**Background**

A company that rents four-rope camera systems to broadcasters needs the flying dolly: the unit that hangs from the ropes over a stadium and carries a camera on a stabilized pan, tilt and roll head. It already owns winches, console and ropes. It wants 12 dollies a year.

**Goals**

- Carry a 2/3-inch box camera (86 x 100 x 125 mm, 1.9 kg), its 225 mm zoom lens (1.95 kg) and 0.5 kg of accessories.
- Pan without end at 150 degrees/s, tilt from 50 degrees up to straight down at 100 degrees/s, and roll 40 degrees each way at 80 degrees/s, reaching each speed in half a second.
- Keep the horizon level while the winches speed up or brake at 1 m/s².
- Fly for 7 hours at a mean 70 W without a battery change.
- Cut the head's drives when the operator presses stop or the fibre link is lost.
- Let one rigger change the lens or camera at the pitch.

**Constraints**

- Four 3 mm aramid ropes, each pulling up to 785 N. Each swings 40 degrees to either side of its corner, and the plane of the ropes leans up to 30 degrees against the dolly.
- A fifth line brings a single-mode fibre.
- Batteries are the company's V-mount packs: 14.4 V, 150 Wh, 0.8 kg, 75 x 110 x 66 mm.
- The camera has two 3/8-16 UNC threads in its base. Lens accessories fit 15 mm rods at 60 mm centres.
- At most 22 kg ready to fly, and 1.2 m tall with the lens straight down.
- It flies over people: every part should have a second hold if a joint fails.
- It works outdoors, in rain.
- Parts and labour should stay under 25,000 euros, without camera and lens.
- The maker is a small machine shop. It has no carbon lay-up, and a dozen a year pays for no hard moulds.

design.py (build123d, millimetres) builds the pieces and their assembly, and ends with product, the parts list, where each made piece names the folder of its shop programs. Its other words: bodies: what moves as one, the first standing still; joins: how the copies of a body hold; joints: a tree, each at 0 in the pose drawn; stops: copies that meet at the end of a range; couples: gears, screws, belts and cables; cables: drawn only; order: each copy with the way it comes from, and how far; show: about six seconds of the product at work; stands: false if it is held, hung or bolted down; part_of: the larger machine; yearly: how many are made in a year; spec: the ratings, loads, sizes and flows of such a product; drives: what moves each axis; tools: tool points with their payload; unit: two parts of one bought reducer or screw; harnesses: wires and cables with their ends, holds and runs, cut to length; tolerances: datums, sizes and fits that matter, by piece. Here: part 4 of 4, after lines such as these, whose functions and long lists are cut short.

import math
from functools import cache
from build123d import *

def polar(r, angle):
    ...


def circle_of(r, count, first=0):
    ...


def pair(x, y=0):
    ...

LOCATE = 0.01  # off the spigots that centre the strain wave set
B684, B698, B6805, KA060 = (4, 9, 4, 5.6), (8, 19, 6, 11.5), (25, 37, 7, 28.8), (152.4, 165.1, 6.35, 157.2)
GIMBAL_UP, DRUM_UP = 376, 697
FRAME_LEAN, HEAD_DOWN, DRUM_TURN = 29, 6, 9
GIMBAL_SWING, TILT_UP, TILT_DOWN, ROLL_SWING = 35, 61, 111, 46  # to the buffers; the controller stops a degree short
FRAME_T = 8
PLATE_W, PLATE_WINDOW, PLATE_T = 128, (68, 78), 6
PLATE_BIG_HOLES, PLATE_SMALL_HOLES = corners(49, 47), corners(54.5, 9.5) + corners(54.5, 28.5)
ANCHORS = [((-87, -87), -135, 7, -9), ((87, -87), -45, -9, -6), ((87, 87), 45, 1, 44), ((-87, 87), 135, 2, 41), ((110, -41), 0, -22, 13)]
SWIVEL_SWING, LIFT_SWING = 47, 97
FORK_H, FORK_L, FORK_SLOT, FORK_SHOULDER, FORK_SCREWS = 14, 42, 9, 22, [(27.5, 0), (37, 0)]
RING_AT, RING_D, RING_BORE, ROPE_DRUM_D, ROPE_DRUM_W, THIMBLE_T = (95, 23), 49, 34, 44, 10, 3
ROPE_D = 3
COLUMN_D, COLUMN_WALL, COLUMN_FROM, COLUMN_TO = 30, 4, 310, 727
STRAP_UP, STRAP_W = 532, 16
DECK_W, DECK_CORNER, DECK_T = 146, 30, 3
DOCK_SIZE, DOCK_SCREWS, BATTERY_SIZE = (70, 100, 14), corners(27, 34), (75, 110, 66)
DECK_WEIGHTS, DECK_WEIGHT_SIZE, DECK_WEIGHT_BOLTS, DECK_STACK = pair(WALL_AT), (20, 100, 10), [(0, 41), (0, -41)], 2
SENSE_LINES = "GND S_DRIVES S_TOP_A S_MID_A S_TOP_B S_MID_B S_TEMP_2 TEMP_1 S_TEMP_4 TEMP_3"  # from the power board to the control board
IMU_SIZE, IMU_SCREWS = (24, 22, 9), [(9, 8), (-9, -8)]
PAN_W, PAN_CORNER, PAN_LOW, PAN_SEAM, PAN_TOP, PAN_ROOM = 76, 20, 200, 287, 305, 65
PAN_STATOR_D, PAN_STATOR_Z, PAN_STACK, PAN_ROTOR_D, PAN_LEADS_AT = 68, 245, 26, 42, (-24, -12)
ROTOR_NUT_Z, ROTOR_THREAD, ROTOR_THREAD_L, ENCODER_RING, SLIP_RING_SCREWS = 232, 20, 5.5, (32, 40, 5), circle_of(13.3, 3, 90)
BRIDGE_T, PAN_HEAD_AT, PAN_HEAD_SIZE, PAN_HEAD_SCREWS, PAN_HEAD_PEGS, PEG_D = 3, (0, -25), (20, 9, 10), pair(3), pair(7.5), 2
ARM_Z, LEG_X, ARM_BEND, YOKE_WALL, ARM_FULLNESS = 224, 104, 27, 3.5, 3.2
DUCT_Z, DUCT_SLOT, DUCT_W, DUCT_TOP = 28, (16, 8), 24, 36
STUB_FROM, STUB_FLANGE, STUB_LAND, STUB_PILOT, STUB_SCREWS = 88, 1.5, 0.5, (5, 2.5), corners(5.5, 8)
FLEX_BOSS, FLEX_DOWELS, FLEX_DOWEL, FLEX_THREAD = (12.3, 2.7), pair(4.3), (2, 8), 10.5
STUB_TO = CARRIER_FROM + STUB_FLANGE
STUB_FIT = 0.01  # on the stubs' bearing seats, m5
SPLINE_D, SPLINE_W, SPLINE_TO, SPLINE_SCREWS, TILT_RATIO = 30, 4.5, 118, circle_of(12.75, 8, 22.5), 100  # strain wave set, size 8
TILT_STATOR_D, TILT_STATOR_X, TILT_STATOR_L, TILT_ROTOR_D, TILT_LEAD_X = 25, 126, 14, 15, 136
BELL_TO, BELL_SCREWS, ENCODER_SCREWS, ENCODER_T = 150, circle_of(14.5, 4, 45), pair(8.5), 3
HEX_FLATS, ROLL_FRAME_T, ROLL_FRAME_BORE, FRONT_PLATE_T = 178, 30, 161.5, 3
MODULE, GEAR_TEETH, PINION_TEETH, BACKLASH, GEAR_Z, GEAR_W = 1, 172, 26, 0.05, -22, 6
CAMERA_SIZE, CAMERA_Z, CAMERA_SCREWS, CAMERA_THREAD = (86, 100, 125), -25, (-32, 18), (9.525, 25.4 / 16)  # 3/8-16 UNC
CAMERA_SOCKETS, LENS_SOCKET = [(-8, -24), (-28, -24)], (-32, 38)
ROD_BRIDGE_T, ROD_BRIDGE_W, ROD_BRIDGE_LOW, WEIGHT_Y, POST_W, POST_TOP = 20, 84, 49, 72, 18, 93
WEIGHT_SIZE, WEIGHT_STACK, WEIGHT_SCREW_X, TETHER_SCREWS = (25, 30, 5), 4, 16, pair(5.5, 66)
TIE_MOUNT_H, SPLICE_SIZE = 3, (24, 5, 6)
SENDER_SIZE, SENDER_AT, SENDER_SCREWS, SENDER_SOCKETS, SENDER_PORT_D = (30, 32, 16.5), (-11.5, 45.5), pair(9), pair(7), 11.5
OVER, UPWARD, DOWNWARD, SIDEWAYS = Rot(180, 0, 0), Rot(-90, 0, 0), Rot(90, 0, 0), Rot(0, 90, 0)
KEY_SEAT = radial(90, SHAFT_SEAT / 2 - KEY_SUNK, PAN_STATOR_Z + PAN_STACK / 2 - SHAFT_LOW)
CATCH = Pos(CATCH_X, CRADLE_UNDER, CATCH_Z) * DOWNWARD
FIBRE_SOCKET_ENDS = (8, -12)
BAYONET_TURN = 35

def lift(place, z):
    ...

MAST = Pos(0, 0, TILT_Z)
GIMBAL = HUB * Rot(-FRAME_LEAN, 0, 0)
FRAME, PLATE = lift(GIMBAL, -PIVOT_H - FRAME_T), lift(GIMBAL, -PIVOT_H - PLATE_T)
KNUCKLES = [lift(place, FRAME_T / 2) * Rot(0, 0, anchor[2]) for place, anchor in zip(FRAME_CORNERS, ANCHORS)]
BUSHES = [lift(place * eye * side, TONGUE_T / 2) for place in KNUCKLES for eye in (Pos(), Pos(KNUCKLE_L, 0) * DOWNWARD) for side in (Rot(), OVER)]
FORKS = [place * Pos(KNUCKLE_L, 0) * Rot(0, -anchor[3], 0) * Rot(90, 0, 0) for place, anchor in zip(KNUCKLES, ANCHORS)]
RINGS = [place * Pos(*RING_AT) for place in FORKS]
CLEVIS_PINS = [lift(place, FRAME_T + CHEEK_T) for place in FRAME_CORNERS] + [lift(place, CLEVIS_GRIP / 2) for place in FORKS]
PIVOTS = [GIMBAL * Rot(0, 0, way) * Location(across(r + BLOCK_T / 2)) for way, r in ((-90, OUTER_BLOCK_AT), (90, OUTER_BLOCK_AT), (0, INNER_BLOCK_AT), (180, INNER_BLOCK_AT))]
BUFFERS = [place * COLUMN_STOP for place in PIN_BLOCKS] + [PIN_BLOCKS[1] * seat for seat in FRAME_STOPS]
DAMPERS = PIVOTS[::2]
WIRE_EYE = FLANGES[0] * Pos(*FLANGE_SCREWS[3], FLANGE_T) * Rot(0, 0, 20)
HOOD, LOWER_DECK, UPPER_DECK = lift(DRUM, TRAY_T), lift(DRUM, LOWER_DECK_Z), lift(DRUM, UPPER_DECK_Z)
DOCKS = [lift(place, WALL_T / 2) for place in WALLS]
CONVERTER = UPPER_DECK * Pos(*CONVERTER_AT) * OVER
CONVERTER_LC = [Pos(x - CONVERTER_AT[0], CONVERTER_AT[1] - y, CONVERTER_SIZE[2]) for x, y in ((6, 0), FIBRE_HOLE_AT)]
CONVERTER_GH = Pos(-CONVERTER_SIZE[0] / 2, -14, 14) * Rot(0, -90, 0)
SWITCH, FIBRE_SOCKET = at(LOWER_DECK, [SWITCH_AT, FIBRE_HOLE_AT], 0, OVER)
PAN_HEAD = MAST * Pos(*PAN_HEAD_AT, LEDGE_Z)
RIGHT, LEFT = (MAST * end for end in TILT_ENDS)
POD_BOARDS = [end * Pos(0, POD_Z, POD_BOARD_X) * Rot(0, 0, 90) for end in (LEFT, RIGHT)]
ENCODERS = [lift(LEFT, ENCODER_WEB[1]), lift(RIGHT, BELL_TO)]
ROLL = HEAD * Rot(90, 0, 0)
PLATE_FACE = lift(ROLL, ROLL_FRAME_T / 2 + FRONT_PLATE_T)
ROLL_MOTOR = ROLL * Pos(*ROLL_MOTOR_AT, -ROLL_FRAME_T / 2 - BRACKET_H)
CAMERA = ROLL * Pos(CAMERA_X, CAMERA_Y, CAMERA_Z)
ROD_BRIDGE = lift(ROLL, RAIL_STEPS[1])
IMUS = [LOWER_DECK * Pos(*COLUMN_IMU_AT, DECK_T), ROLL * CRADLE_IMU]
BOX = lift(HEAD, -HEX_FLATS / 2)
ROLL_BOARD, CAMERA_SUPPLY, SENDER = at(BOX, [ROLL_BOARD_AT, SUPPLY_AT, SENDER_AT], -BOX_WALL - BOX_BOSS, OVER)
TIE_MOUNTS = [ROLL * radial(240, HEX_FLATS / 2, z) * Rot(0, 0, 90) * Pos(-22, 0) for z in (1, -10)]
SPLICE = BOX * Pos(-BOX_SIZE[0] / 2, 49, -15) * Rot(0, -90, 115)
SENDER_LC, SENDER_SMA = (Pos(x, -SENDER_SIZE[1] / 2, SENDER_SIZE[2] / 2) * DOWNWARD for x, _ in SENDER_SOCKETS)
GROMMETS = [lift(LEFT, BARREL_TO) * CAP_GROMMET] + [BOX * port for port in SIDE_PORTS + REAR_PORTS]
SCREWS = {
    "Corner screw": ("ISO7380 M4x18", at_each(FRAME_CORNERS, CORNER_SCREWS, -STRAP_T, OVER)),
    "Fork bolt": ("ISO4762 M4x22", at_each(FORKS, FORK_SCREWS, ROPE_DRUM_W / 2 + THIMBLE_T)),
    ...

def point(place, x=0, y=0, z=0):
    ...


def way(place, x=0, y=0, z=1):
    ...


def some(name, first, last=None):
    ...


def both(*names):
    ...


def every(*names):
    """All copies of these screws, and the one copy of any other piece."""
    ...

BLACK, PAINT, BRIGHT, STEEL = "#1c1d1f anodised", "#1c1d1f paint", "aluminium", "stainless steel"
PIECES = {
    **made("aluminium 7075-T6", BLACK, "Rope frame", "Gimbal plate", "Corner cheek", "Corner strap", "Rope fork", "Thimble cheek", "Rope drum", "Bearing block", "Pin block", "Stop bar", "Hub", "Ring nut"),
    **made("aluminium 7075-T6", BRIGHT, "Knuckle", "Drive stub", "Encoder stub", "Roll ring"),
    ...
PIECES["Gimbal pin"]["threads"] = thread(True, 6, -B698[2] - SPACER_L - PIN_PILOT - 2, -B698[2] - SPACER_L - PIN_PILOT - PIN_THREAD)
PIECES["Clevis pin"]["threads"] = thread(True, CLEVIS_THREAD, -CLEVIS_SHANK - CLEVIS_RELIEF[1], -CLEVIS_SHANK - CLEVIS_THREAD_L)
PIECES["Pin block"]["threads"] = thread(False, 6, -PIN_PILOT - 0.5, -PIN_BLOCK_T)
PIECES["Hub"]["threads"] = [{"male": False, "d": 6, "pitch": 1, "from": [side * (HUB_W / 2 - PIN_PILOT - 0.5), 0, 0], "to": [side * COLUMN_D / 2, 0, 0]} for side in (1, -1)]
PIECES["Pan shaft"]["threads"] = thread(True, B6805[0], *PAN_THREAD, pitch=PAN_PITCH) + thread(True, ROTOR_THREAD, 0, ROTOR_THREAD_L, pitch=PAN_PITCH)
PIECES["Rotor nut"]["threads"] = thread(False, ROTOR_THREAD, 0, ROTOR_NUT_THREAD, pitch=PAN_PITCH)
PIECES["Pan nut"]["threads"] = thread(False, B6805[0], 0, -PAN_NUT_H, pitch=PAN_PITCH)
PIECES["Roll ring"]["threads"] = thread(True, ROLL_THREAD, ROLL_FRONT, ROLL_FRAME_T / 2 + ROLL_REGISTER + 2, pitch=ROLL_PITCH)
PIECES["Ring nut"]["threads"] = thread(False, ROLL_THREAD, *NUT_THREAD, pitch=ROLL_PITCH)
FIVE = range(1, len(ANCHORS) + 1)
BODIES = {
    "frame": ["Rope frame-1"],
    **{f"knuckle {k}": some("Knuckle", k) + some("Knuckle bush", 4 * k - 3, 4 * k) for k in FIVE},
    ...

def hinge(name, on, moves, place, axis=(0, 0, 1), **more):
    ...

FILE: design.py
JOINTS = [
    hinge("outer gimbal", "frame", "plate", GIMBAL, (0, 1, 0), range=[-GIMBAL_SWING, GIMBAL_SWING], holds_by="load"),
    hinge("inner gimbal", "plate", "mast", GIMBAL, (1, 0, 0), range=[-GIMBAL_SWING - FRAME_LEAN, GIMBAL_SWING - FRAME_LEAN], holds_by="load"),
    hinge("pan", "mast", "yoke", lift(MAST, PAN_SEAM)),
    hinge("tilt", "yoke", "roll frame", MAST, (1, 0, 0), range=[-TILT_UP - HEAD_DOWN, TILT_DOWN - HEAD_DOWN]),
    hinge("roll", "roll frame", "camera", ROLL, range=[-ROLL_SWING, ROLL_SWING]),
    hinge("tilt rotor", "yoke", "tilt rotor", lift(RIGHT, TILT_STATOR_X)),
    hinge("roll pinion", "roll frame", "pinion", ROLL_MOTOR),
    # Anchors 2 and 5 are neighbours: the one reaches the end of its swing when the other has swung aside
    *[hinge(f"swivel {k}", "frame", f"knuckle {k}", place, range=[-SWIVEL_SWING - anchor[2], SWIVEL_SWING - anchor[2]], holds_by="load",
            **({"after": {"swivel 5": 20}} if k == 2 else {})) for k, place, anchor in zip(FIVE, KNUCKLES, ANCHORS)],
    *[hinge(f"rope lift {k}", f"knuckle {k}", f"anchor {k}", place, range=[-LIFT_SWING - anchor[3], LIFT_SWING - anchor[3]], holds_by="load",
            after={"inner gimbal": -FRAME_LEAN}) for k, place, anchor in zip(FIVE, FORKS, ANCHORS)],
]


def put(names, place=MAST, towards=(0, 0, 1), travel=40):
    return {"put": [names] if isinstance(names, str) else names, "from": way(place, *towards), "travel": travel}


def group(name, first, *steps):
    return {"group": name, "steps": [{"put": [first] if isinstance(first, str) else first}, *steps]}


def bearing(use, k):
    return [f"{use} bearing outer-{k}", f"{use} bearing inner-{k}"]


def one_by_one(name, first=1, last=None):
    """Screws that each come along their own axis."""
    size, places = SCREWS[name]
    return [put(f"{name}-{k}", place, travel=int(size.split("x")[1]) + 8) for k, place in enumerate(places, 1) if first <= k <= (last or k)]


BACK = (0, 0, -1)


def anchor_steps(k):
    fork, knuckle = FORKS[k - 1], KNUCKLES[k - 1]
    return [group(f"knuckle {k}", f"Knuckle-{k}", *[put(f"Knuckle bush-{n + 1}", BUSHES[n], travel=10) for n in range(4 * k - 4, 4 * k)]),
            put(f"@knuckle {k}", knuckle, (1, 0, 0)), put(f"Clevis pin-{k}", knuckle), put(f"Clevis nut-{k}", knuckle, BACK, 20),
            group(f"anchor {k}", f"Thimble cheek-{2 * k}", put([f"Rope drum-{k}", f"Rope fork-{k}"], fork), put(f"Thimble cheek-{2 * k - 1}", fork),
                  put(some("Ring screw", 8 * k - 7, 8 * k - 4) + some("Fork bolt", 2 * k - 1, 2 * k), fork),
                  put(some("Ring screw", 8 * k - 3, 8 * k) + some("Fork nut", 2 * k - 1, 2 * k), fork, BACK)),
            put(f"@anchor {k}", fork, (1, 0, 0)), put(f"Clevis pin-{5 + k}", fork, travel=30), put(f"Clevis nut-{5 + k}", fork, BACK, 20),
            {"put": [f"Safety clip-{k}", f"Safety clip-{5 + k}"], "in_place": "opened"}]


def pivot_steps(*numbers):
    """Spacers, bearings and pins of one gimbal axis, and its damper."""
    damper = (numbers[0] + 1) // 2
    return [*[put(names, PIVOTS[k - 1], travel=30) for k in numbers for names in (f"Gimbal spacer-{k}", bearing("Gimbal", k), f"Gimbal pin-{k}")],
            put([f"Damper case-{damper}", f"Damper rotor-{damper}"], DAMPERS[damper - 1]), put(some("Damper screw", 2 * damper - 1, 2 * damper), DAMPERS[damper - 1])]


ORDER = [
    # Rope gimbal
    {"put": ["Gimbal plate-1"]},
    put(some("Bearing block", 3, 4), FRAME), put(some("Block screw", 5, 8), FRAME, BACK),
    group("column", "Column-1", put("Hub-1", towards=BACK, travel=100), put(every("Hub screw"), towards=(1, 0, 0))),
    put("@column", travel=100), *pivot_steps(3, 4),
    *[step for k in (1, 2) for step in (group(f"pin block {k}", f"Pin block-{k}", put(f"Rubber stop-{k}", BUFFERS[k - 1])), put(f"@pin block {k}", PIVOTS[k - 1]))],
    put(some("Block screw", 1, 4), FRAME, BACK),
    group("frame", "Rope frame-1", put(both("Bearing block") + some("Corner cheek", 1, 5), FRAME), put(some("Corner strap", 1, 5), FRAME, BACK),
          put(every("Frame screw", "Corner screw"), FRAME, BACK)),
    put("@frame", FRAME, BACK, 110), *pivot_steps(1, 2),
    group("stop bar", "Stop bar-1", *[put(f"Rubber stop-{k}", BUFFERS[k - 1]) for k in (3, 4)]), put("@stop bar", PIVOTS[1]), put(every("Stop bar screw"), PIVOTS[1]),
    *[step for k in FIVE for step in anchor_steps(k)],
    {"put": ["Fibre strap-1"], "in_place": "wound"},
    # Pan unit
    group("pan unit", "Pan cap-1", put(bearing("Pan", 2)), put("Pan seal-1"), put("Pan shaft-1", travel=90),
          *[put(names, towards=BACK, travel=70) for names in ("Pan spacer-1", bearing("Pan", 1), "Pan nut-1")],
          *one_by_one("Pan nut screw"), put("Rotor key-1", KEY_SEAT, travel=10), put("Pan rotor-1", towards=BACK, travel=50),
          group("rotor nut", "Rotor nut-1", put("Pan encoder ring-1", towards=BACK)), put("@rotor nut", towards=BACK),
          put(["Slip ring case-1", "Slip ring rotor-1"], towards=BACK, travel=50), put(every("Slip ring screw"), towards=BACK)),
    # Tilt drive
    group("tilt rotor", "Motor shaft-1", put("Tilt rotor-1", RIGHT), put(bearing("Motor", 1), RIGHT, BACK), put(bearing("Motor", 2), RIGHT), put("Motor magnet-1", RIGHT)),
    group("tilt drive", "Motor carrier-1", put("Tilt stator-1", RIGHT), put("@tilt rotor", RIGHT), put("Wave washer-1", RIGHT), put("End bell-1", RIGHT), put(every("Bell screw"), RIGHT), put("Encoder-2", RIGHT),
          put(some("Encoder screw", 3, 4), RIGHT), put("Circular spline-1", RIGHT, BACK), put(every("Spline screw"), RIGHT, BACK), put("Wave generator-1", RIGHT, BACK)),
    group("tilt encoder", "Encoder carrier-1", put("Encoder-1", LEFT), put(some("Encoder screw", 1, 2), LEFT)),
    group("right stub", "Drive stub-1", put(bearing("Tilt", 1), RIGHT, BACK), put(both("Flexspline dowel"), RIGHT)),
    group("left stub", "Encoder stub-1", put(bearing("Tilt", 2), LEFT, BACK), put(both("Tilt bumper") + ["Tilt magnet-1"], LEFT)),
    # Roll frame
    group("roll ring", "Roll ring-1", put(["Cradle-1", "Saddle-1"], ROLL, BACK, 60), *one_by_one("Saddle screw"), put(both("Roll bumper"), ROLL, BACK), put(every("Bumper screw"), ROLL, BACK)),
    group("roll drive", "Motor bracket-1", put(["Roll gearmotor-1", "Gearmotor shaft-1"], ROLL, BACK), put(every("Gearmotor screw") + both("Bracket dowel"), ROLL),
          put(["Pinion-1", "Pinion sprung half-1"], ROLL), *one_by_one("Pinion screw")),
    group("roll frame", "Roll frame-1", put(bearing("Roll", 1), ROLL), put("Front plate-1", ROLL), put(every("Plate screw"), ROLL), put("@roll ring", ROLL, BACK, 60), put("Ring nut-1", ROLL),
          put("Roll scale-1", ROLL), put("Roll read head-1", ROLL), put(every("Roll head screw"), ROLL), put("@roll drive", ROLL, BACK), put(every("Bracket screw"), ROLL),
          put("Roll stop-1", ROLL, BACK), put(every("Roll stop screw"), ROLL, BACK),
          put("Inertial sensor-2", IMUS[1]), put(some("Sensor screw", 3, 4), IMUS[1]), put("Trim rail-1", ROLL, (0, -1, 0), 20), *one_by_one("Rail screw"),
          put("Head box-1", BOX, BACK), put(every("Box screw", "Gap pad", "Sender gasket"), BOX, BACK), put(["Servo board-3", "Supply board-1", "Video sender-1"], BOX, BACK),
          put(every("Box board screw", "Sender screw"), BOX, BACK), *[put(f"Grommet-{k}", place, travel=10) for k, place in enumerate(GROMMETS[1:], 2)],
          *[put(f"Tie mount-{k}", place, travel=8) for k, place in enumerate(TIE_MOUNTS, 1)], put("Fibre splice-1", SPLICE, travel=8)),
    # Head
    group("head", "Yoke-1", put(both("Bridge dowel"), towards=BACK), put("Pan shield-1", travel=60), put("Pan stator-1", travel=60), put("@pan unit", travel=80), put(every("Cap screw")),
          group("sensor bridge", "Sensor bridge-1", put("Pan read head-1"), put(every("Pan head screw"), towards=BACK)),
          put("@sensor bridge", towards=BACK, travel=50), put(every("Bridge screw"), towards=BACK),
          put("Servo board-2", RIGHT), put(some("Board screw", 3, 4), RIGHT), put("@roll frame", ROLL, BACK, 130),
          put("@right stub", RIGHT), put(some("Stub screw", 1, 4), RIGHT, travel=50), *[put(every(name), RIGHT) for name in ("Flexspline", "Flexspline washer", "Flexspline screw")],
          put("Tilt wave washer-1", LEFT), put("@left stub", LEFT), put(some("Stub screw", 5, 8), LEFT, travel=50),
          put("@tilt drive", RIGHT), put("@tilt encoder", LEFT), *one_by_one("Carrier screw"),
          # The head's harness is laid through the open pod, the gasket, the cap and its grommet, and the board goes over it
          put("Cover gasket-1", LEFT), put("Cable cap-1", LEFT), put("Grommet-1", GROMMETS[0], travel=10), *one_by_one("Cover screw", 1, 2),
          put("Servo board-1", LEFT), put(both("Board screw"), LEFT),
          put("Column flange-1"), put("Safety wire eye-1"), put(every("Head screw"))),
    put("@head", towards=BACK), {"put": ["Cross screw-6"], "path": [[0, 8, 0], [120, 0, -40]]}, *one_by_one("Cross screw", 1, 5), *one_by_one("Cross screw", 7, 8),
    # Drum
    group("tray", "Tray-1", put(["Column flange-2", *some("Hood lug", 1, 6), *some("Spoke weight", 1, 2), *some("Deck post", 1, 4)]),
          put(every("Lug screw", "Spoke screw"), towards=BACK), put(every("Tray bolt"), towards=BACK), put(some("Tray nut", 1, 4) + every("Hood key screw"))),
    put("@tray", travel=60), *one_by_one("Cross screw", 9, 16),
    group("battery rack", "Lower deck-1", put(some("Battery wall", 1, 4) + ["Inertial sensor-1"]), put(some("Wall screw", 1, 8) + ["Main switch-1", "Fibre socket-1"], towards=BACK),
          put(both("Sensor screw", "Panel nut")),
          *[put(names, dock) for k, dock in enumerate(DOCKS, 1) for names in (f"Battery dock-{k}", some("Dock screw", 4 * k - 3, 4 * k))]),
    put("@battery rack"), put(every("Deck screw")),
    group("electronics", "Upper deck-1", put("Slot grommet-1", travel=10), put(some("Standoff", 1, 8), towards=BACK), put("Fibre converter-1", towards=BACK), put(every("Converter screw")),
          put(["Power board-1", "Control board-1"]), put(every("Drum board screw")), *[put(some("Deck weight", 2 * k + 1, 2 * k + 2)) for k in range(DECK_STACK)],
          put(every("Deck weight bolt")), put(some("Deck weight nut", 1, 4), towards=BACK)),
    put("@electronics"), put(some("Wall screw", 9, 16)),
    # Camera
    group("camera", "Camera-1", put("Camera slide-1", ROLL, (0, -1, 0)), put(both("Camera screw"), ROLL, (0, -1, 0))),
    put("@camera", ROLL, BACK, 130), put("Slide catch-1", ROLL * CATCH, travel=15), put("Clamp jaw-1", ROLL, (1, 0, 0), 20), put(every("Jaw screw"), ROLL, (1, 0, 0), 25),
    {**put(["Zoom lens-1", "Lens hood-1", "Front glass-1"], ROLL, travel=80), "turn": {"at": point(CAMERA), "axis": way(CAMERA), "angle": BAYONET_TURN}},
    put("Rod bridge-1", ROLL, (0, 1, 0), 20), put("Post screw-1", ROLL, (0, 1, 0), 50), put(both("Rod", "Tether screw"), ROLL), *one_by_one("Rod screw"),
    *[put(some("Trim weight", 2 * k + 1, 2 * k + 2), ROLL, (0, 1, 0), 25) for k in range(WEIGHT_STACK)], put(every("Weight screw"), ROLL, (0, 1, 0)),
    # Covers and batteries
    *[put(names, BOX, BACK) for names in ("Box gasket-1", "Box lid-1", some("Lid screw", 9, 12))], put("Pan lid-1", towards=BACK), put(every("Pan lid screw"), towards=BACK),
    *[put(names, LEFT) for names in ("Pod gasket-1", "Pod lid-1", some("Lid screw", 1, 4))],
    *[put(names, RIGHT) for names in (["Pod gasket-2", "Cover gasket-2"], ["Pod lid-2", "Motor cover-1"], some("Lid screw", 5, 8))], *one_by_one("Cover screw", 3, 4),
    put(some("Battery", 1, 4), travel=80), put("Hood-1", travel=180), *one_by_one("Hood screw"),
]

ROPE_OUT = 520  # the ropes go on to the corner pulleys and winches, which stand outside this product
ROPE_EXIT = (62, -8, 2)  # where a rope comes out from between the thimble's cheeks
TAIL, HITCH_R, NECKS = (ROPE_D, "#8a8a70 plastic"), 12.2, [place * Pos(FORK_L + 10, 0.5) * SIDEWAYS for place in FORKS]


def cord(d, finish, stations):
    """Through stations (body, point), heading at each from the one before to the one after."""
    spots = [Vector(spot) for _, spot in stations]
    ways = [list((after - before).normalized()) for before, after in zip(spots[:1] + spots, spots[1:] + spots[-1:])]
    return {"d": d, "finish": finish, "through": [[*station, along] for station, along in zip(stations, ways)]}


def rope(k, finish, droop):
    """Comes in along the anchor, takes two turns round its drum and goes on to the neck."""
    body, place, r = f"anchor {k}", RINGS[k - 1] * Rot(0, 0, -droop), (ROPE_DRUM_D + ROPE_D) / 2
    turns = [[body, point(place, *polar(r, -90 - 45 * n), ROPE_D * (n / 8 - 1)), way(place, *polar(1, 180 - 45 * n), 0)] for n in range(17)]
    out = [body, point(FORKS[k - 1], *ROPE_EXIT), way(FORKS[k - 1], -1, -0.4, 0)]
    return {"d": ROPE_D, "finish": finish, "through": [[body, point(place, ROPE_OUT, -r, -ROPE_D), way(place, -1, 0, 0)], *turns, out]}


def hitch(k):
    """Two turns of the rope's tail round the anchor's neck."""
    turns = [point(NECKS[k - 1], *polar(HITCH_R, 300 + 30 * n), -0.27 * n) for n in range(24)]
    return cord(*TAIL, [(f"anchor {k}", spot) for spot in [point(FORKS[k - 1], *ROPE_EXIT), *turns]])


def tail(start, to, *sag):
    """A rope's tail, tied off on the next anchor as a safety line."""
    def knot(k, toward):
        seen = (NECKS[k - 1].inverse() * MAST * Pos(toward)).position
        return f"anchor {k}", point(NECKS[k - 1], *polar(HITCH_R + 0.5, math.degrees(math.atan2(seen.Y, seen.X))), -2)
    return cord(*TAIL, [knot(start, sag[0]), *[("frame", point(MAST, *spot)) for spot in sag], knot(to, sag[-1])])


def lanyard():
    """The aramid cord that hangs from the tray beside the fibre lead, with its ring over the strap."""
    turn = [(25 + x, 6 + 0.25 * n, STRAP_UP + 21 + z) for n in range(10) for x, z in [polar(8, -45 * n)]]
    return cord(1.2, "#c9b23c plastic", [("mast", point(MAST, *spot)) for spot in [(27, -16, DRUM_UP), (24, -4, 620), *turn, (14, 10, STRAP_UP + 5)]])

def safety_wire():
    """From the eye on the pan shaft's flange, with slack for the whole swing, to a loop round a web of the gimbal plate: it holds the head if column, hub or inner pins let go."""
    x, y, _ = (Vector(PLATE_SMALL_HOLES[3]) + Vector(PLATE_SMALL_HOLES[7])) / 2
    loop = [(x, y, -6), (x, y - 5, -1), (x, y - 4, PLATE_T + 1.5), (x, y + 4, PLATE_T + 1.5), (x, y + 5, -1), (x, y + 1, -6)]
    return cord(2, STEEL, [("mast", point(WIRE_EYE, *spot)) for spot in ((13.5, 0, 2), (22, 2, 5), (29, 4, 18))] + [("plate", point(PLATE, *spot)) for spot in loop])


def lens_tether():
    """A wire from the rod bridge round the lens's waist."""
    ends = [point(ROD_BRIDGE, x, y, ROD_BRIDGE_T / 2 + 1) for x, y in TETHER_SCREWS]
    turn = [point(CAMERA, *polar(38, 60 - 30 * n), 164) for n in range(11)]
    return cord(1.5, STEEL, [("camera", spot) for spot in (ends[0], point(CAMERA, 6, 43, 150), *turn, point(CAMERA, -6, 43, 150), ends[1])])


def socket(board, ref, threaded=False):
    return {"board": board, "ref": ref, "keyed": "by the length of its branch", "fitted_in_place": threaded}


def terminals(board, place):
    """A servo board's terminal block, which takes the motor's leads with ferrules."""
    return {"board": board, "ref": "J2", "out": way(place, 0, 1, 0)}


def end(copy, place, spot=(0, 0, 0), out=(0, 0, 1), row=(1, 0, 0), by="lead", **more):
    return {"on": copy, "by": by, "at": point(place, *spot), "out": way(place, *out), "row": way(place, *row), **more}


def tied(copy, place, spot, along):
    return {"tie": copy, "at": point(place, *spot), "along": way(place, *along)}


def taped(copy, place, spot, along):
    return {"by": "tape", "on": copy, "at": point(place, *spot), "along": way(place, *along)}


def sealed(k):
    return {"by": f"Grommet-{k}", "at": point(GROMMETS[k - 1], 0, 0, -1), "along": way(GROMMETS[k - 1])}


def mounted(k):
    return tied(f"Tie mount-{k}", TIE_MOUNTS[k - 1], (0, 0, TIE_MOUNT_H + 1.5), (1, 0, 0))


def led(place, *spots):
    return [point(place, *spot) for spot in spots]


def wires(nets, start, to, size, amps, pins=range(1, 13), to_pins=range(1, 13)):
    colours = ("red", "brown", "yellow", "blue", "white", "grey", "orange", "green", "violet", "pink")
    return [[net, f"{start}.{a}", f"{to}.{b}", f"{size} {'black' if net[:3] in ('GND', 'RTN') else colour}", 0.05 if net[:2] in ("CA", "TX", "RX") else amps]
            for net, a, b, colour in zip(nets.split(), pins, to_pins, colours)]


def lead(name, after, start, to, nets, size, amps, run, holds=None, to_pins=range(1, 13), **how):
    """A harness of one run between two ends."""
    return {"name": name, "after": after, "ends": {"a": start, "b": to}, "holds": holds or {}, "runs": [{"via": ["a", *run, "b"], **how}], "wires": wires(nets, "a", "b", size, amps, to_pins=to_pins)}


def slip_ring_end(copy, z, out, shift=0):
    return end(copy, MAST, (shift, 0, z), (0, 0, out), pins={str(k): point(MAST, x + shift, y, z) for k, (x, y) in enumerate(circle_of(1.7, 9) + pair(0.55), 1)})


POWER, CONTROL, SUPPLY, (PAN_SERVO, TILT_SERVO, ROLL_SERVO) = "Power board-1", "Control board-1", "Supply board-1", some("Servo board", 1, 3)
SERIAL, CAN, SSI, PHASES = "TX_P TX_N RX_P RX_N", "CAN_H CAN_L", "+3V3 GND CLK DATA", "U V W"
MAIN, HEAVY, MOTOR, SIGNAL, FINE = (f"AWG{gauge} PTFE" for gauge in (18, 20, 24, 28, 30))
RING_TOP, RING_FOOT = ROTOR_NUT_Z + 42, ROTOR_NUT_Z - 9.2
TERMINALS = (3, 2, 1)


def down_arm(side, y, drop=0):
    """From the pan housing through an arm to its pod."""
    return led(MAST, *[(side * x, y, z) for x, z in ((42, ARM_Z - drop), (75, ARM_Z - drop), (96 - 0.7 * drop, 216 - 0.7 * drop), (LEG_X - drop, 195), (LEG_X - drop, 145))])


def in_slot(x, y):
    """A lead is set with silicone against the grommet in the upper deck's slot."""
    return {"slot": {**taped("Slot grommet-1", UPPER_DECK, (x, y, DECK_T / 2), (0, 0, 1)), "by": "glue"}}


# Any dock may take any of the sockets J1 to J4, so these plugs need no keying
# Nets, place in the slot, and the length and way under and over the deck
DOCK_LEADS = [("MID_A TEMP_1 GND", (-25.4, 6.2), 145, [(40, 22, -38), (-10, 20, -34)], 105, [(-10, 8, 20), (30, 26, 27)]),
              ("TOP_A TEMP_2 MID_A", (-32, 8.3), 100, [(-22, 30, -25)], 90, [(-18, 16, 25), (8, 44, 28)]),
              ("MID_B TEMP_3 GND", (-38, 8.3), 70, [(-44, 4, -24)], 125, [(-28, 4, 20), (0, 0, 20), (30, 10, 25), (33, 28, 28)]),
              ("TOP_B TEMP_4 MID_B", (-22.7, 0), 110, [(-20, -36, -36), (-25, -4, -18)], 80, [(-10, 3, 14), (14, 18, 27)])]

# Rails: two strings of two 14.4 V batteries, each behind a 5 A fuse and diodes, give VBAT, 28.8 V (33.6 when full) and 2.5 A (7 A peak), through the main switch.
#   Each dock has a fuse of its own.  The control board reads every pack's voltage and thermistor, and sends them to the console.
#   VLOG, 1 A: control board, fibre converter, column sensor.  VCAM, 3 A: supply board, whose 12 V 3 A feeds camera and lens, and as V_AUX, 0.5 A, video sender and cradle sensor.
#   V_PAN, V_TILT, V_ROLL, 3 A each: the three servo boards (8 A peak in a phase, on 17.5 A terminals and AWG20), behind Q1 and Q2.  Each board makes its own 3.3 V.
#   Slip ring, 3 A a way: 1 and 2 pan, 3 and 4 tilt, 5 and 6 roll, 7 and 12 camera, 8 to 11 CAN.
# Pan: stator and read head on Servo board-1.  Tilt: stator and motor encoder on Servo board-2, output encoder on Servo board-1.
# Roll: gearmotor (held to 2 A), its Hall sensors and read head on Servo board-3.  No axis has a brake, and there is no fan.
# Stop: the console's stop button, or the loss of the fibre link, opens Q1 and Q2 of the power board, either of which cuts all three drives.
#   A watchdog opens Q2 if the processor hangs, and the drive rail is read back to prove each switch at every start.
# Data lines and motor phases are twisted inside their sleeves
HARNESSES = [
    *[lead(f"Dock {k}", "@electronics", end(f"Battery dock-{k}", DOCKS[k - 1], (0, 14, DOCK_SIZE[2] - 6.6), BACK), socket(POWER, f"J{k}"), nets, HEAVY, 3.5,
           [first, *led(UPPER_DECK, *under), "slot", second, *led(UPPER_DECK, *over)], in_slot(*spot), cover="sleeve")
      for k, (nets, spot, first, under, second, over) in enumerate(DOCK_LEADS, 1)],
    lead("Switch", "@electronics", end("Main switch-1", SWITCH, (0, 0, -24), BACK, by="solder", pitch=5), socket(POWER, "J5"), "VBAT PACKS", MAIN, 7,
         [95, "slot", 85, *led(UPPER_DECK, (-45, 10, 20), (-34, 26, 27))], in_slot(-45, 8.2), cover="sleeve"),
    lead("Logic", "@electronics", socket(POWER, "J7"), socket(CONTROL, "J1"), "VLOG GND DRIVES_ON ALIVE", MOTOR, 0.3, [55, *led(UPPER_DECK, (40, 0, 22))], cover="sleeve"),
    lead("Sense", "@electronics", socket(POWER, "J9"), socket(CONTROL, "J5"), SENSE_LINES, SIGNAL, 0.01, [92, *led(UPPER_DECK, (15, 0, 27), (10, -36, 27))], cover="sleeve"),
    lead("Converter", "@electronics", socket(CONTROL, "J2"), end("Fibre converter-1", CONVERTER * CONVERTER_GH, row=(0, 1, 0), by="JST GH 6"), f"VLOG GND {SERIAL}", SIGNAL, 0.2,
         [85, *led(UPPER_DECK, (-14, -11, 26), (-33, -7, 12), (-34, -7, -4))], cover="sleeve"),
    lead("Column sensor", "@electronics", end("Inertial sensor-1", IMUS[0], (-4, 4, IMU_SIZE[2])), socket(CONTROL, "J3"), f"VLOG GND {CAN}", SIGNAL, 0.05,
         [155, *led(UPPER_DECK, (0, 24, -66), (-42, -6, -40)), "slot", 55, *led(UPPER_DECK, (-42, -10, 16), (-28, -16, 23))], in_slot(-45, -8.7), cover="sleeve"),
    # Its plugs pass the column's bore, so the head comes off at its flange once they are pulled
    {"name": "Column", "after": "@electronics",
     "ends": {"ring": slip_ring_end("Slip ring case-1", RING_TOP, 1, -2.5), "drives": socket(POWER, "J6"), "camera": socket(POWER, "J8"), "control": socket(CONTROL, "J4")},
     "holds": in_slot(-52.5, 0),
     "runs": [{"via": ["ring", 590, *led(MAST, (-4, 0, 320), (-4, 0, COLUMN_TO)), *led(UPPER_DECK, (-30, 2, -62), (-51, 2, -24)), "slot"], "cover": "braid"},
              {"via": ["slot", 64, *led(UPPER_DECK, (-48, 3, 24), (-32, 14, 28)), "drives"], "cover": "sleeve"},
              {"via": ["slot", 82, *led(UPPER_DECK, (-48, -2, 28), (-22, 6, 34), (-10, 16, 29)), "camera"], "cover": "sleeve"},
              {"via": ["slot", 55, *led(UPPER_DECK, (-50, -6, 20), (-38, -18, 25)), "control"], "cover": "sleeve"}],
     "wires": wires("V_PAN GND V_TILT GND V_ROLL GND", "drives", "ring", MOTOR, 2) + wires("VCAM GND", "camera", "ring", MOTOR, 2, to_pins=(7, 12))
     + wires(f"{CAN} {CAN}", "control", "ring", SIGNAL, 0.05, to_pins=range(8, 12))},
    {"name": "Column fibre", "after": "@electronics",
     "ends": {"ring": end("Slip ring case-1", MAST, (3, 0, RING_TOP)), "converter": end("Fibre converter-1", CONVERTER * CONVERTER_LC[0], by="LC", keyed="blue boot")},
     "runs": [["ring", 503, *led(MAST, (5, 0, 330), (5, 0, COLUMN_TO)), "converter"]], "cables": [{"kind": "yellow fibre", "d": 2, "from": "ring", "to": "converter"}]},
    {"name": "Socket pigtail", "after": "@electronics",
     "ends": {"socket": end("Fibre socket-1", FIBRE_SOCKET, (0, 0, FIBRE_SOCKET_ENDS[1]), BACK), "converter": end("Fibre converter-1", CONVERTER * CONVERTER_LC[1], by="LC", keyed="green boot")},
     "runs": [["socket", 37.2, "converter"]], "cables": [{"kind": "yellow bend-insensitive fibre", "d": 2, "from": "socket", "to": "converter"}]},
    # The inner cord of the fifth line, unbroken from the winch: it is plugged in under the drum at each rig
    {"name": "Link fibre", "after": "@electronics",
     "ends": {"socket": end("Fibre socket-1", FIBRE_SOCKET, (0, 0, FIBRE_SOCKET_ENDS[0]), by="LC"),
              "out": {"by": "open", "body": "anchor 5", "at": point(FORKS[4], 62, -8), "out": way(FORKS[4], -0.6, -0.3, -0.7)}},
     "holds": {"strap": taped("Fibre strap-1", MAST, (0, COLUMN_D / 2 + 2.2, STRAP_UP), (-1, 0, -0.6)), "plate": tied("Gimbal plate-1", PLATE, (-54.5, -19, PLATE_T + 1.3), (0, -1, 0)),
               "frame": tied("Rope frame-1", FRAME, (80, -8, FRAME_T + 1.3), (0, 1, 0))},
     "runs": [["socket", 200, *led(MAST, (36, -34, 645), (62, -10, 610), (66, 4, 575), (40, 17, 553)), "strap"],
              ["strap", 228, *led(MAST, (-36, 22, 495), (-52, 34, 440), (-55, 30, 385)), "plate",
               245, *led(FRAME, (-44, -60, 24), (10, -78, 41), (66, -58, 30)), "frame"],
              {"via": ["frame", 215, *led(FRAME, (96, 36, 8), (134, 32, 6), (160, -20, 6)), "out"], "cover": "grey sleeve"}],
     "cables": [{"kind": "yellow bend-insensitive fibre", "d": 2, "from": "socket", "to": "out"}]},
    lead("Pan motor", "Servo board-1", end("Pan stator-1", MAST, (*PAN_LEADS_AT, PAN_STATOR_Z - 5), BACK, (0, 1, 0)), terminals(PAN_SERVO, POD_BOARDS[0]), PHASES, HEAVY, 2.8,
         [205, *down_arm(-1, -4, -3), *led(POD_BOARDS[0], (30, -3, 6), (23, 1, 8), (17, 4, 6))], to_pins=TERMINALS, cover="sleeve"),
    lead("Pan read head", "Servo board-1", end("Pan read head-1", PAN_HEAD, (-PAN_HEAD_SIZE[0] / 2, 2, 2), (-1, 0, 0), (0, 1, 0)), socket(PAN_SERVO, "J3"), SSI, FINE, 0.1,
         [230, *down_arm(-1, -12, -2), *led(POD_BOARDS[0], (26, -13.5, 5), (18, -14.3, 9), (4, -13, 14))], cover="sleeve"),
    lead("Tilt encoder", "@tilt encoder", end("Encoder-1", ENCODERS[0], (0, 0, ENCODER_T)), {**socket(PAN_SERVO, "J4"), "after": "Board screw-1"}, "+3V3 GND S1 S2", FINE, 0.1,
         [120, *led(LEFT, (-3, 10, 130), (-4, 22, 130), (-4, DUCT_Z, 121), (-4, DUCT_Z + 1, 111), (-2, 40, 107), (6, 68, 107)), *led(POD_BOARDS[0], (-24, -8, 12))], cover="sleeve"),
    lead("Tilt motor", "@tilt drive", end("Tilt stator-1", RIGHT, (0, TILT_STATOR_D / 2, TILT_LEAD_X), (0, 1, 0)), terminals(TILT_SERVO, POD_BOARDS[1]), PHASES, HEAVY, 2.5,
         [135, *led(RIGHT, (0, 24, 131), (-2, DUCT_Z, 121), (-2, DUCT_Z + 1, 111), (-2, 40, 106), (0, 66, 108)), *led(POD_BOARDS[1], (-20, 0, 10), (2, 2, 8), (10, 4, 6))],
         to_pins=TERMINALS, cover="sleeve"),
    lead("Motor encoder", "@tilt drive", end("Encoder-2", ENCODERS[1], (0, 11, ENCODER_T / 2), (0, 1, 0)), socket(TILT_SERVO, "J3"), SSI, FINE, 0.1,
         [130, *led(RIGHT, (1, 19, 147), (4, 21, 138), (4, DUCT_Z - 1, 123), (4, DUCT_Z + 1, 111), (5, 40, 107), (6, 68, 107)), *led(POD_BOARDS[1], (-22, -6, 11), (-10, -9, 14))],
         cover="sleeve"),
    {"name": "Head", "after": "Grommet-1",
     "ends": {"ring": slip_ring_end("Slip ring rotor-1", RING_FOOT, -1, -1.5), "glass": end("Slip ring rotor-1", MAST, (2.5, 0, RING_FOOT), BACK),
              "pan": {**socket(PAN_SERVO, "J1", True), "after": "Board screw-1"}, "tilt": socket(TILT_SERVO, "J1", True), "power": socket(SUPPLY, "J1", True), "can": socket(SUPPLY, "J2", True),
              "splice": end("Fibre splice-1", SPLICE, (-SPLICE_SIZE[0] / 2, 0, 3), (-1, 0, 0), (0, 1, 0), "weld")},
     "holds": {"arm": {"at": point(MAST, -56, 7, ARM_Z - 1), "along": [-1, 0, 0.2]}, "pod": {"at": point(MAST, 1 - LEG_X, 8, 155), "along": [0, 0, -1]}, "cap": sealed(1),
               "power tie": mounted(1), "can tie": mounted(2), "power port": sealed(4), "can port": sealed(5)},
     "runs": [{"via": ["ring", 230, *led(MAST, (12, -8, 210)), *down_arm(1, -8), *led(POD_BOARDS[1], (30, 6, 6), (25, 6, 14)), "tilt"], "cover": "sleeve"},
              {"via": ["ring", 70, *led(MAST, (-14, 8, 212)), "arm", 110, *down_arm(-1, 8, 1)[1:-1], "pod"], "cover": "sleeve"}, ["glass", 75, *led(MAST, (-3, 0, 209), (-18, 1, 204)), "arm"],
              ["pod", 50, *led(POD_BOARDS[0], (30, 6, 6), (25, 6, 14)), "pan"],
              # Sleeved behind the board, in the lane between its bosses and its clipped leads
              {"via": ["pod", 170, *led(LEFT, (-5.8, 132, 99.9), (-5.8, 72, 99.9), (0, 42, 102), (3, DUCT_Z, 113), (4, DUCT_Z, 122), (13, DUCT_Z - 1, 130)), "cap"], "cover": "sleeve"},
              {"via": ["cap", 190, *led(MAST, (-133, -46, 0), (-124, -30, -44), (-100, -6, -56)), "power tie", 50, "power port"], "cover": "sleeve"},
              {"via": ["cap", 250, *led(MAST, (-138, -50, 0), (-148, -34, -70), (-138, -20, -100), (-112, -12, -80)), "can tie", 50, "can port"], "cover": "sleeve"},
              {"via": ["cap", 305, *led(MAST, (-138, -56, 0), (-146, -56, -47), (-134, -44, -90), (-98, -22, -112), (-60, 10, -98)), "splice"], "cover": "sleeve"},
              ["power port", 28, *led(BOX, (-28, -9, -21)), "power"], ["can port", 29, *led(BOX, (-22, 7, -20)), "can"]],
     "wires": wires(f"VMOT GND {CAN}", "ring", "pan", MOTOR, 2, (1, 2, 8, 9)) + wires(f"VMOT GND {CAN}", "ring", "tilt", MOTOR, 2, (3, 4, 10, 11))
     + wires("VCAM GND RTN VMOT", "ring", "power", MOTOR, 2, (7, 12, 6, 5), (1, 2, 4, 5)) + wires(CAN, "ring", "can", SIGNAL, 0.05, (8, 9)),
     "cables": [{"kind": "bend-insensitive fibre", "d": 1.6, "from": "glass", "to": "splice"}]},
    {"name": "Sender pigtail", "after": "Fibre splice-1",
     "ends": {"splice": end("Fibre splice-1", SPLICE, (SPLICE_SIZE[0] / 2, 0, 3), (1, 0, 0), (0, 1, 0)), "sender": end("Video sender-1", SENDER * SENDER_LC, by="LC")},
     "runs": [["splice", 185, *led(BOX, (-44, 100, -40), (-36, 138, -48), (-14, 152, -30)), "sender"]],
     "cables": [{"kind": "yellow bend-insensitive fibre", "d": 2, "from": "splice", "to": "sender"}]},
    lead("Roll feed", "Supply board-1", socket(SUPPLY, "J3"), socket(ROLL_SERVO, "J1"), f"VMOT RTN>GND {CAN}", MOTOR, 2, [45, *led(BOX, (24, -37, -21))]),
    lead("Sender feed", "Supply board-1", end("Video sender-1", SENDER, (0, SENDER_SIZE[1] / 2, 12), (0, 1, 0)), socket(SUPPLY, "J6"), "V_AUX GND", MOTOR, 0.2, [23, *led(BOX, (-12, 21, -21))]),
    {"name": "Roll motor", "after": "Grommet-7",
     "ends": {"motor": end("Roll gearmotor-1", ROLL_MOTOR, (-5, -14.2, -45), (0, -1, 0), (0, 0, 1)), "phases": terminals(ROLL_SERVO, ROLL_BOARD), "halls": socket(ROLL_SERVO, "J4", True)},
     "holds": {"tape": taped("Roll frame-1", ROLL, (-85, -46, -ROLL_FRAME_T / 2 - 2.2), (0.3, -1, 0)), "port": sealed(3)},
     "runs": [{"via": ["motor", 125, *led(ROLL, (-84, 15, -58), (-85, -20, -30)), "tape", 110, *led(ROLL, (-72, -80, -8), (-60, -100, 24)), "port"], "cover": "sleeve"},
              ["port", 58, *led(BOX, (-24, -39, -17), (0, -45, -15), (10, -47, -13)), "phases"], ["port", 26, *led(BOX, (-23, -33, -20)), "halls"]],
     "wires": wires(PHASES, "motor", "phases", MOTOR, 2, to_pins=TERMINALS) + wires("+3V3 GND S1 S2 S3", "motor", "halls", FINE, 0.05, range(4, 9))},
    lead("Roll read head", "Grommet-7", end("Roll read head-1", PLATE_FACE, (-86, -9, 6), (0, -1, 0)), socket(ROLL_SERVO, "J3", True), SSI, FINE, 0.1,
         [80, *led(ROLL, (-90, -34, 20), (-88, -55, 13)), "tape", 70, *led(ROLL, (-52, -88, 28)), "port", 50, *led(BOX, (-20, -45, -18), (-7, -41, -18))],
         {"tape": taped("Roll frame-1", TIE_MOUNTS[0], (0, 10, 1.5), (1, 0, 0)), "port": sealed(2)}, cover="sleeve"),
    lead("Camera", "Jaw screw-1", socket(SUPPLY, "J4", True),
         end("Camera-1", CAMERA, (*CAMERA_SOCKETS[0], -CAMERA_SIZE[2]), BACK, by="push-pull 6", exit=way(CAMERA, 0, -1, 0)), f"+12V GND {SERIAL}", MOTOR, 2.2,
         [56, *led(BOX, (20, 30, -20)), "port", 270, *led(BOX, (21, 90, -38), (8, 116, -68), (-14, 152, -42), (-12, 166, 10))], {"port": sealed(7)}, cover="grey sleeve"),
    lead("Cradle sensor", "Grommet-7", end("Inertial sensor-2", IMUS[1], (0, -IMU_SIZE[1] / 2, 5), (0, -1, 0)), socket(SUPPLY, "J5", True), f"V_AUX GND {CAN}", SIGNAL, 0.05,
         [130, *led(ROLL, (2, -78, -116), (8, -104, -112)), "port", 60, *led(BOX, (8, 30, -19))], {"port": sealed(6)}, cover="sleeve"),
    {"name": "Video", "after": "Jaw screw-1",
     "ends": {"sender": end("Video sender-1", SENDER * SENDER_SMA, by="SMA"), "camera": end("Camera-1", CAMERA, (*CAMERA_SOCKETS[1], -CAMERA_SIZE[2]), BACK, by="BNC", exit=way(CAMERA, 0, -1, 0))},
     "runs": [["sender", 172, *led(ROLL, (-22, -106, -125), (-27, -80, -166)), "camera"]], "cables": [{"kind": "75 ohm coax", "d": 2, "from": "sender", "to": "camera"}]},
    {"name": "Lens", "after": "Zoom lens-1",
     "ends": {"lens": end("Zoom lens-1", CAMERA, (-42, 16, 68), (0, 1, 0)), "camera": end("Camera-1", CAMERA, (*LENS_SOCKET, -6), by="push-pull 12")},
     "runs": [["lens", 54, "camera"]], "cables": [{"kind": "lens cable", "d": 4, "from": "lens", "to": "camera", "amps": 0.5}]},
]

product = {
    "name": "Cable camera dolly with three-axis stabilized head",
    "part_of": "four-rope stadium camera system",
    "yearly": 12,
    "stands": False,
    "pieces": PIECES,
    "bodies": BODIES,
    "joins": [
        ["Hub-1", "Column-1", "clamp"], ["Fibre strap-1", "Column-1", "tie"], ["Camera slide-1", "Clamp jaw-1", "clamp"],
        ["Zoom lens-1", "Camera-1", "snap"],  # a B4 lens goes in straight, and the camera's breech ring turns to lock it
        *[[f"Battery-{k}", f"Battery dock-{k}", "snap"] for k in range(1, 5)],
        *[[copy, "Upper deck-1", "press"] for copy in some("Standoff", 1, 8)],
        *[[f"Gimbal bearing outer-{k}", f"Bearing block-{k}", "press"] for k in range(1, 5)],
        *[[copy, "Pan cap-1", "press"] for copy in (*some("Pan bearing outer", 1, 2), "Pan seal-1")],
        *[[copy, "Drive stub-1", "press"] for copy in ("Tilt bearing inner-1", *both("Flexspline dowel"))], ["Tilt bearing inner-2", "Encoder stub-1", "press"],
        *[[copy, "Yoke-1", "press"] for copy in both("Bridge dowel")], *[[copy, "Motor bracket-1", "press"] for copy in both("Bracket dowel")],
        *[[copy, f"Knuckle-{k}", "press"] for k in FIVE for copy in some("Knuckle bush", 4 * k - 3, 4 * k)],
        *[[f"Safety clip-{k}", f"Clevis pin-{k}", "linked"] for k in range(1, len(CLEVIS_PINS) + 1)],
        *[[copy, "Motor shaft-1", "press"] for copy in some("Motor bearing inner", 1, 2)], ["Wave generator-1", "Motor shaft-1", "glue"],
        ["Column flange-1", "Column-1", "glue"],  # retaining compound takes up the play under the pan torque
        ["Pan encoder ring-1", "Rotor nut-1", "glue"], ["Pan shield-1", "Yoke-1", "glue"], ["Gap pad-1", "Head box-1", "glue"], ["Sender gasket-1", "Head box-1", "glue"],
        ["Pan stator-1", "Yoke-1", "glue"], ["Tilt stator-1", "Motor carrier-1", "glue"], ["Tilt rotor-1", "Motor shaft-1", "glue"],
        ["Motor magnet-1", "Motor shaft-1", "glue"], *[[copy, "Encoder stub-1", "glue"] for copy in ("Tilt magnet-1", *both("Tilt bumper"))], ["Roll scale-1", "Ring nut-1", "glue"],
        ["Tie mount-1", "Roll frame-1", "glue"], ["Tie mount-2", "Roll frame-1", "glue"], ["Fibre splice-1", "Head box-1", "glue"],
    ],
    "joints": JOINTS,
    "stops": [{"joint": "inner gimbal", "at": GIMBAL_SWING - FRAME_LEAN, "between": ["Rubber stop-1", "Column-1"]},
              {"joint": "inner gimbal", "at": -GIMBAL_SWING - FRAME_LEAN, "between": ["Rubber stop-2", "Column-1"]},
              {"joint": "outer gimbal", "at": -GIMBAL_SWING, "between": ["Rubber stop-3", "Rope frame-1"]},
              {"joint": "outer gimbal", "at": GIMBAL_SWING, "between": ["Rubber stop-4", "Rope frame-1"]},
              {"joint": "tilt", "at": -TILT_UP - HEAD_DOWN, "between": ["Tilt bumper-1", "Encoder carrier-1"]},
              {"joint": "tilt", "at": TILT_DOWN - HEAD_DOWN, "between": ["Tilt bumper-2", "Encoder carrier-1"]},
              {"joint": "roll", "at": ROLL_SWING, "between": ["Roll bumper-1", "Roll stop-1"]},
              {"joint": "roll", "at": -ROLL_SWING, "between": ["Roll bumper-2", "Roll stop-1"]}],
    "couples": [{"follows": "tilt rotor", "drive": "tilt", "ratio": -TILT_RATIO, "between": ["Wave generator-1", "Flexspline-1"], "unit": True},
                {"follows": "roll pinion", "drive": "roll", "ratio": -GEAR_TEETH / PINION_TEETH, "between": ["Pinion-1", "Roll ring-1"]}],
    "drives": [{"joint": "pan", "by": ["Pan rotor-1", "Pan stator-1"], "rated": 1.1, "peak": 3.1, "speed": 180},
               {"joint": "tilt", "by": ["Tilt stator-1", "Tilt rotor-1"], "rated": 2.4, "peak": 4.8, "speed": 120},
               {"joint": "roll", "by": ["Roll gearmotor-1", "Gearmotor shaft-1"], "rated": 1.5, "peak": 4, "speed": 90}],
    # Camera and lens are drawn; the payload is what may be added to them, such as a filter, a microphone and a rain cover
    "tools": [{"on": "Camera-1", "at": point(CAMERA), "payload_kg": 0.5}],
    # Each rope, its hitch and its tail are one length of aramid braid; the fifth line is bend-insensitive fibre in such a braid, which alone takes the pull
    "cables": [*[rope(k, "#d8d6c4 plastic", droop) for k, droop in ((1, 0), (2, 0), (3, 4), (4, 0))], rope(5, "black rubber", 0), *[hitch(k) for k in FIVE],
               tail(1, 2, (0, -120, 425)), tail(1, 4, (-140, -20, 385)), tail(4, 3, (-82, 140, 303), (-45, 140, 264), (10, 140, 249), (84, 140, 274)), lanyard(), safety_wire(), lens_tether()],
    "harnesses": HARNESSES,
    # The flexspline's pilot and dowel holes are placed from the stub's foot and bearing seat
    "tolerances": {"Drive stub": {"general": "ISO 2768-mK", "datums": [[0, 0, 0], [(B6805[0] + STUB_FIT) / 2, 0, B6805[2]]],
                                  "features": [{"at": [(STUB_PILOT[0] - LOCATE) / 2, 0, STUB_TO - STUB_FROM + STUB_LAND + 1], "size": "h6", "position": 0.02},
                                               *[{"at": [x, y, STUB_TO - STUB_FROM], "size": "H7", "position": 0.01} for x, y in FLEX_DOWELS]]}},
    "order": ORDER,
    "show": [{"move": {"pan": -45, "tilt": 80, "roll": 25, "outer gimbal": 8, "inner gimbal": -8}, "seconds": 1.8},
             {"move": {"pan": 155, "tilt": -25, "roll": -25, "outer gimbal": -8, "inner gimbal": 3}, "seconds": 1.8},
             {"move": {"pan": 360, "tilt": 0, "roll": 0, "outer gimbal": 0, "inner gimbal": 0}, "seconds": 1.8}],
    "spec": {"grams": 19000, "volts": 28.8, "watts": 70, "run_hours": 7,
             "loads": [{"on": f"Rope drum-{k}", "newtons": 785, "way": way(FORKS[k - 1], 1, 0, 0), "at": point(FORKS[k - 1], RING_AT[0])} for k in range(1, 5)]},
}
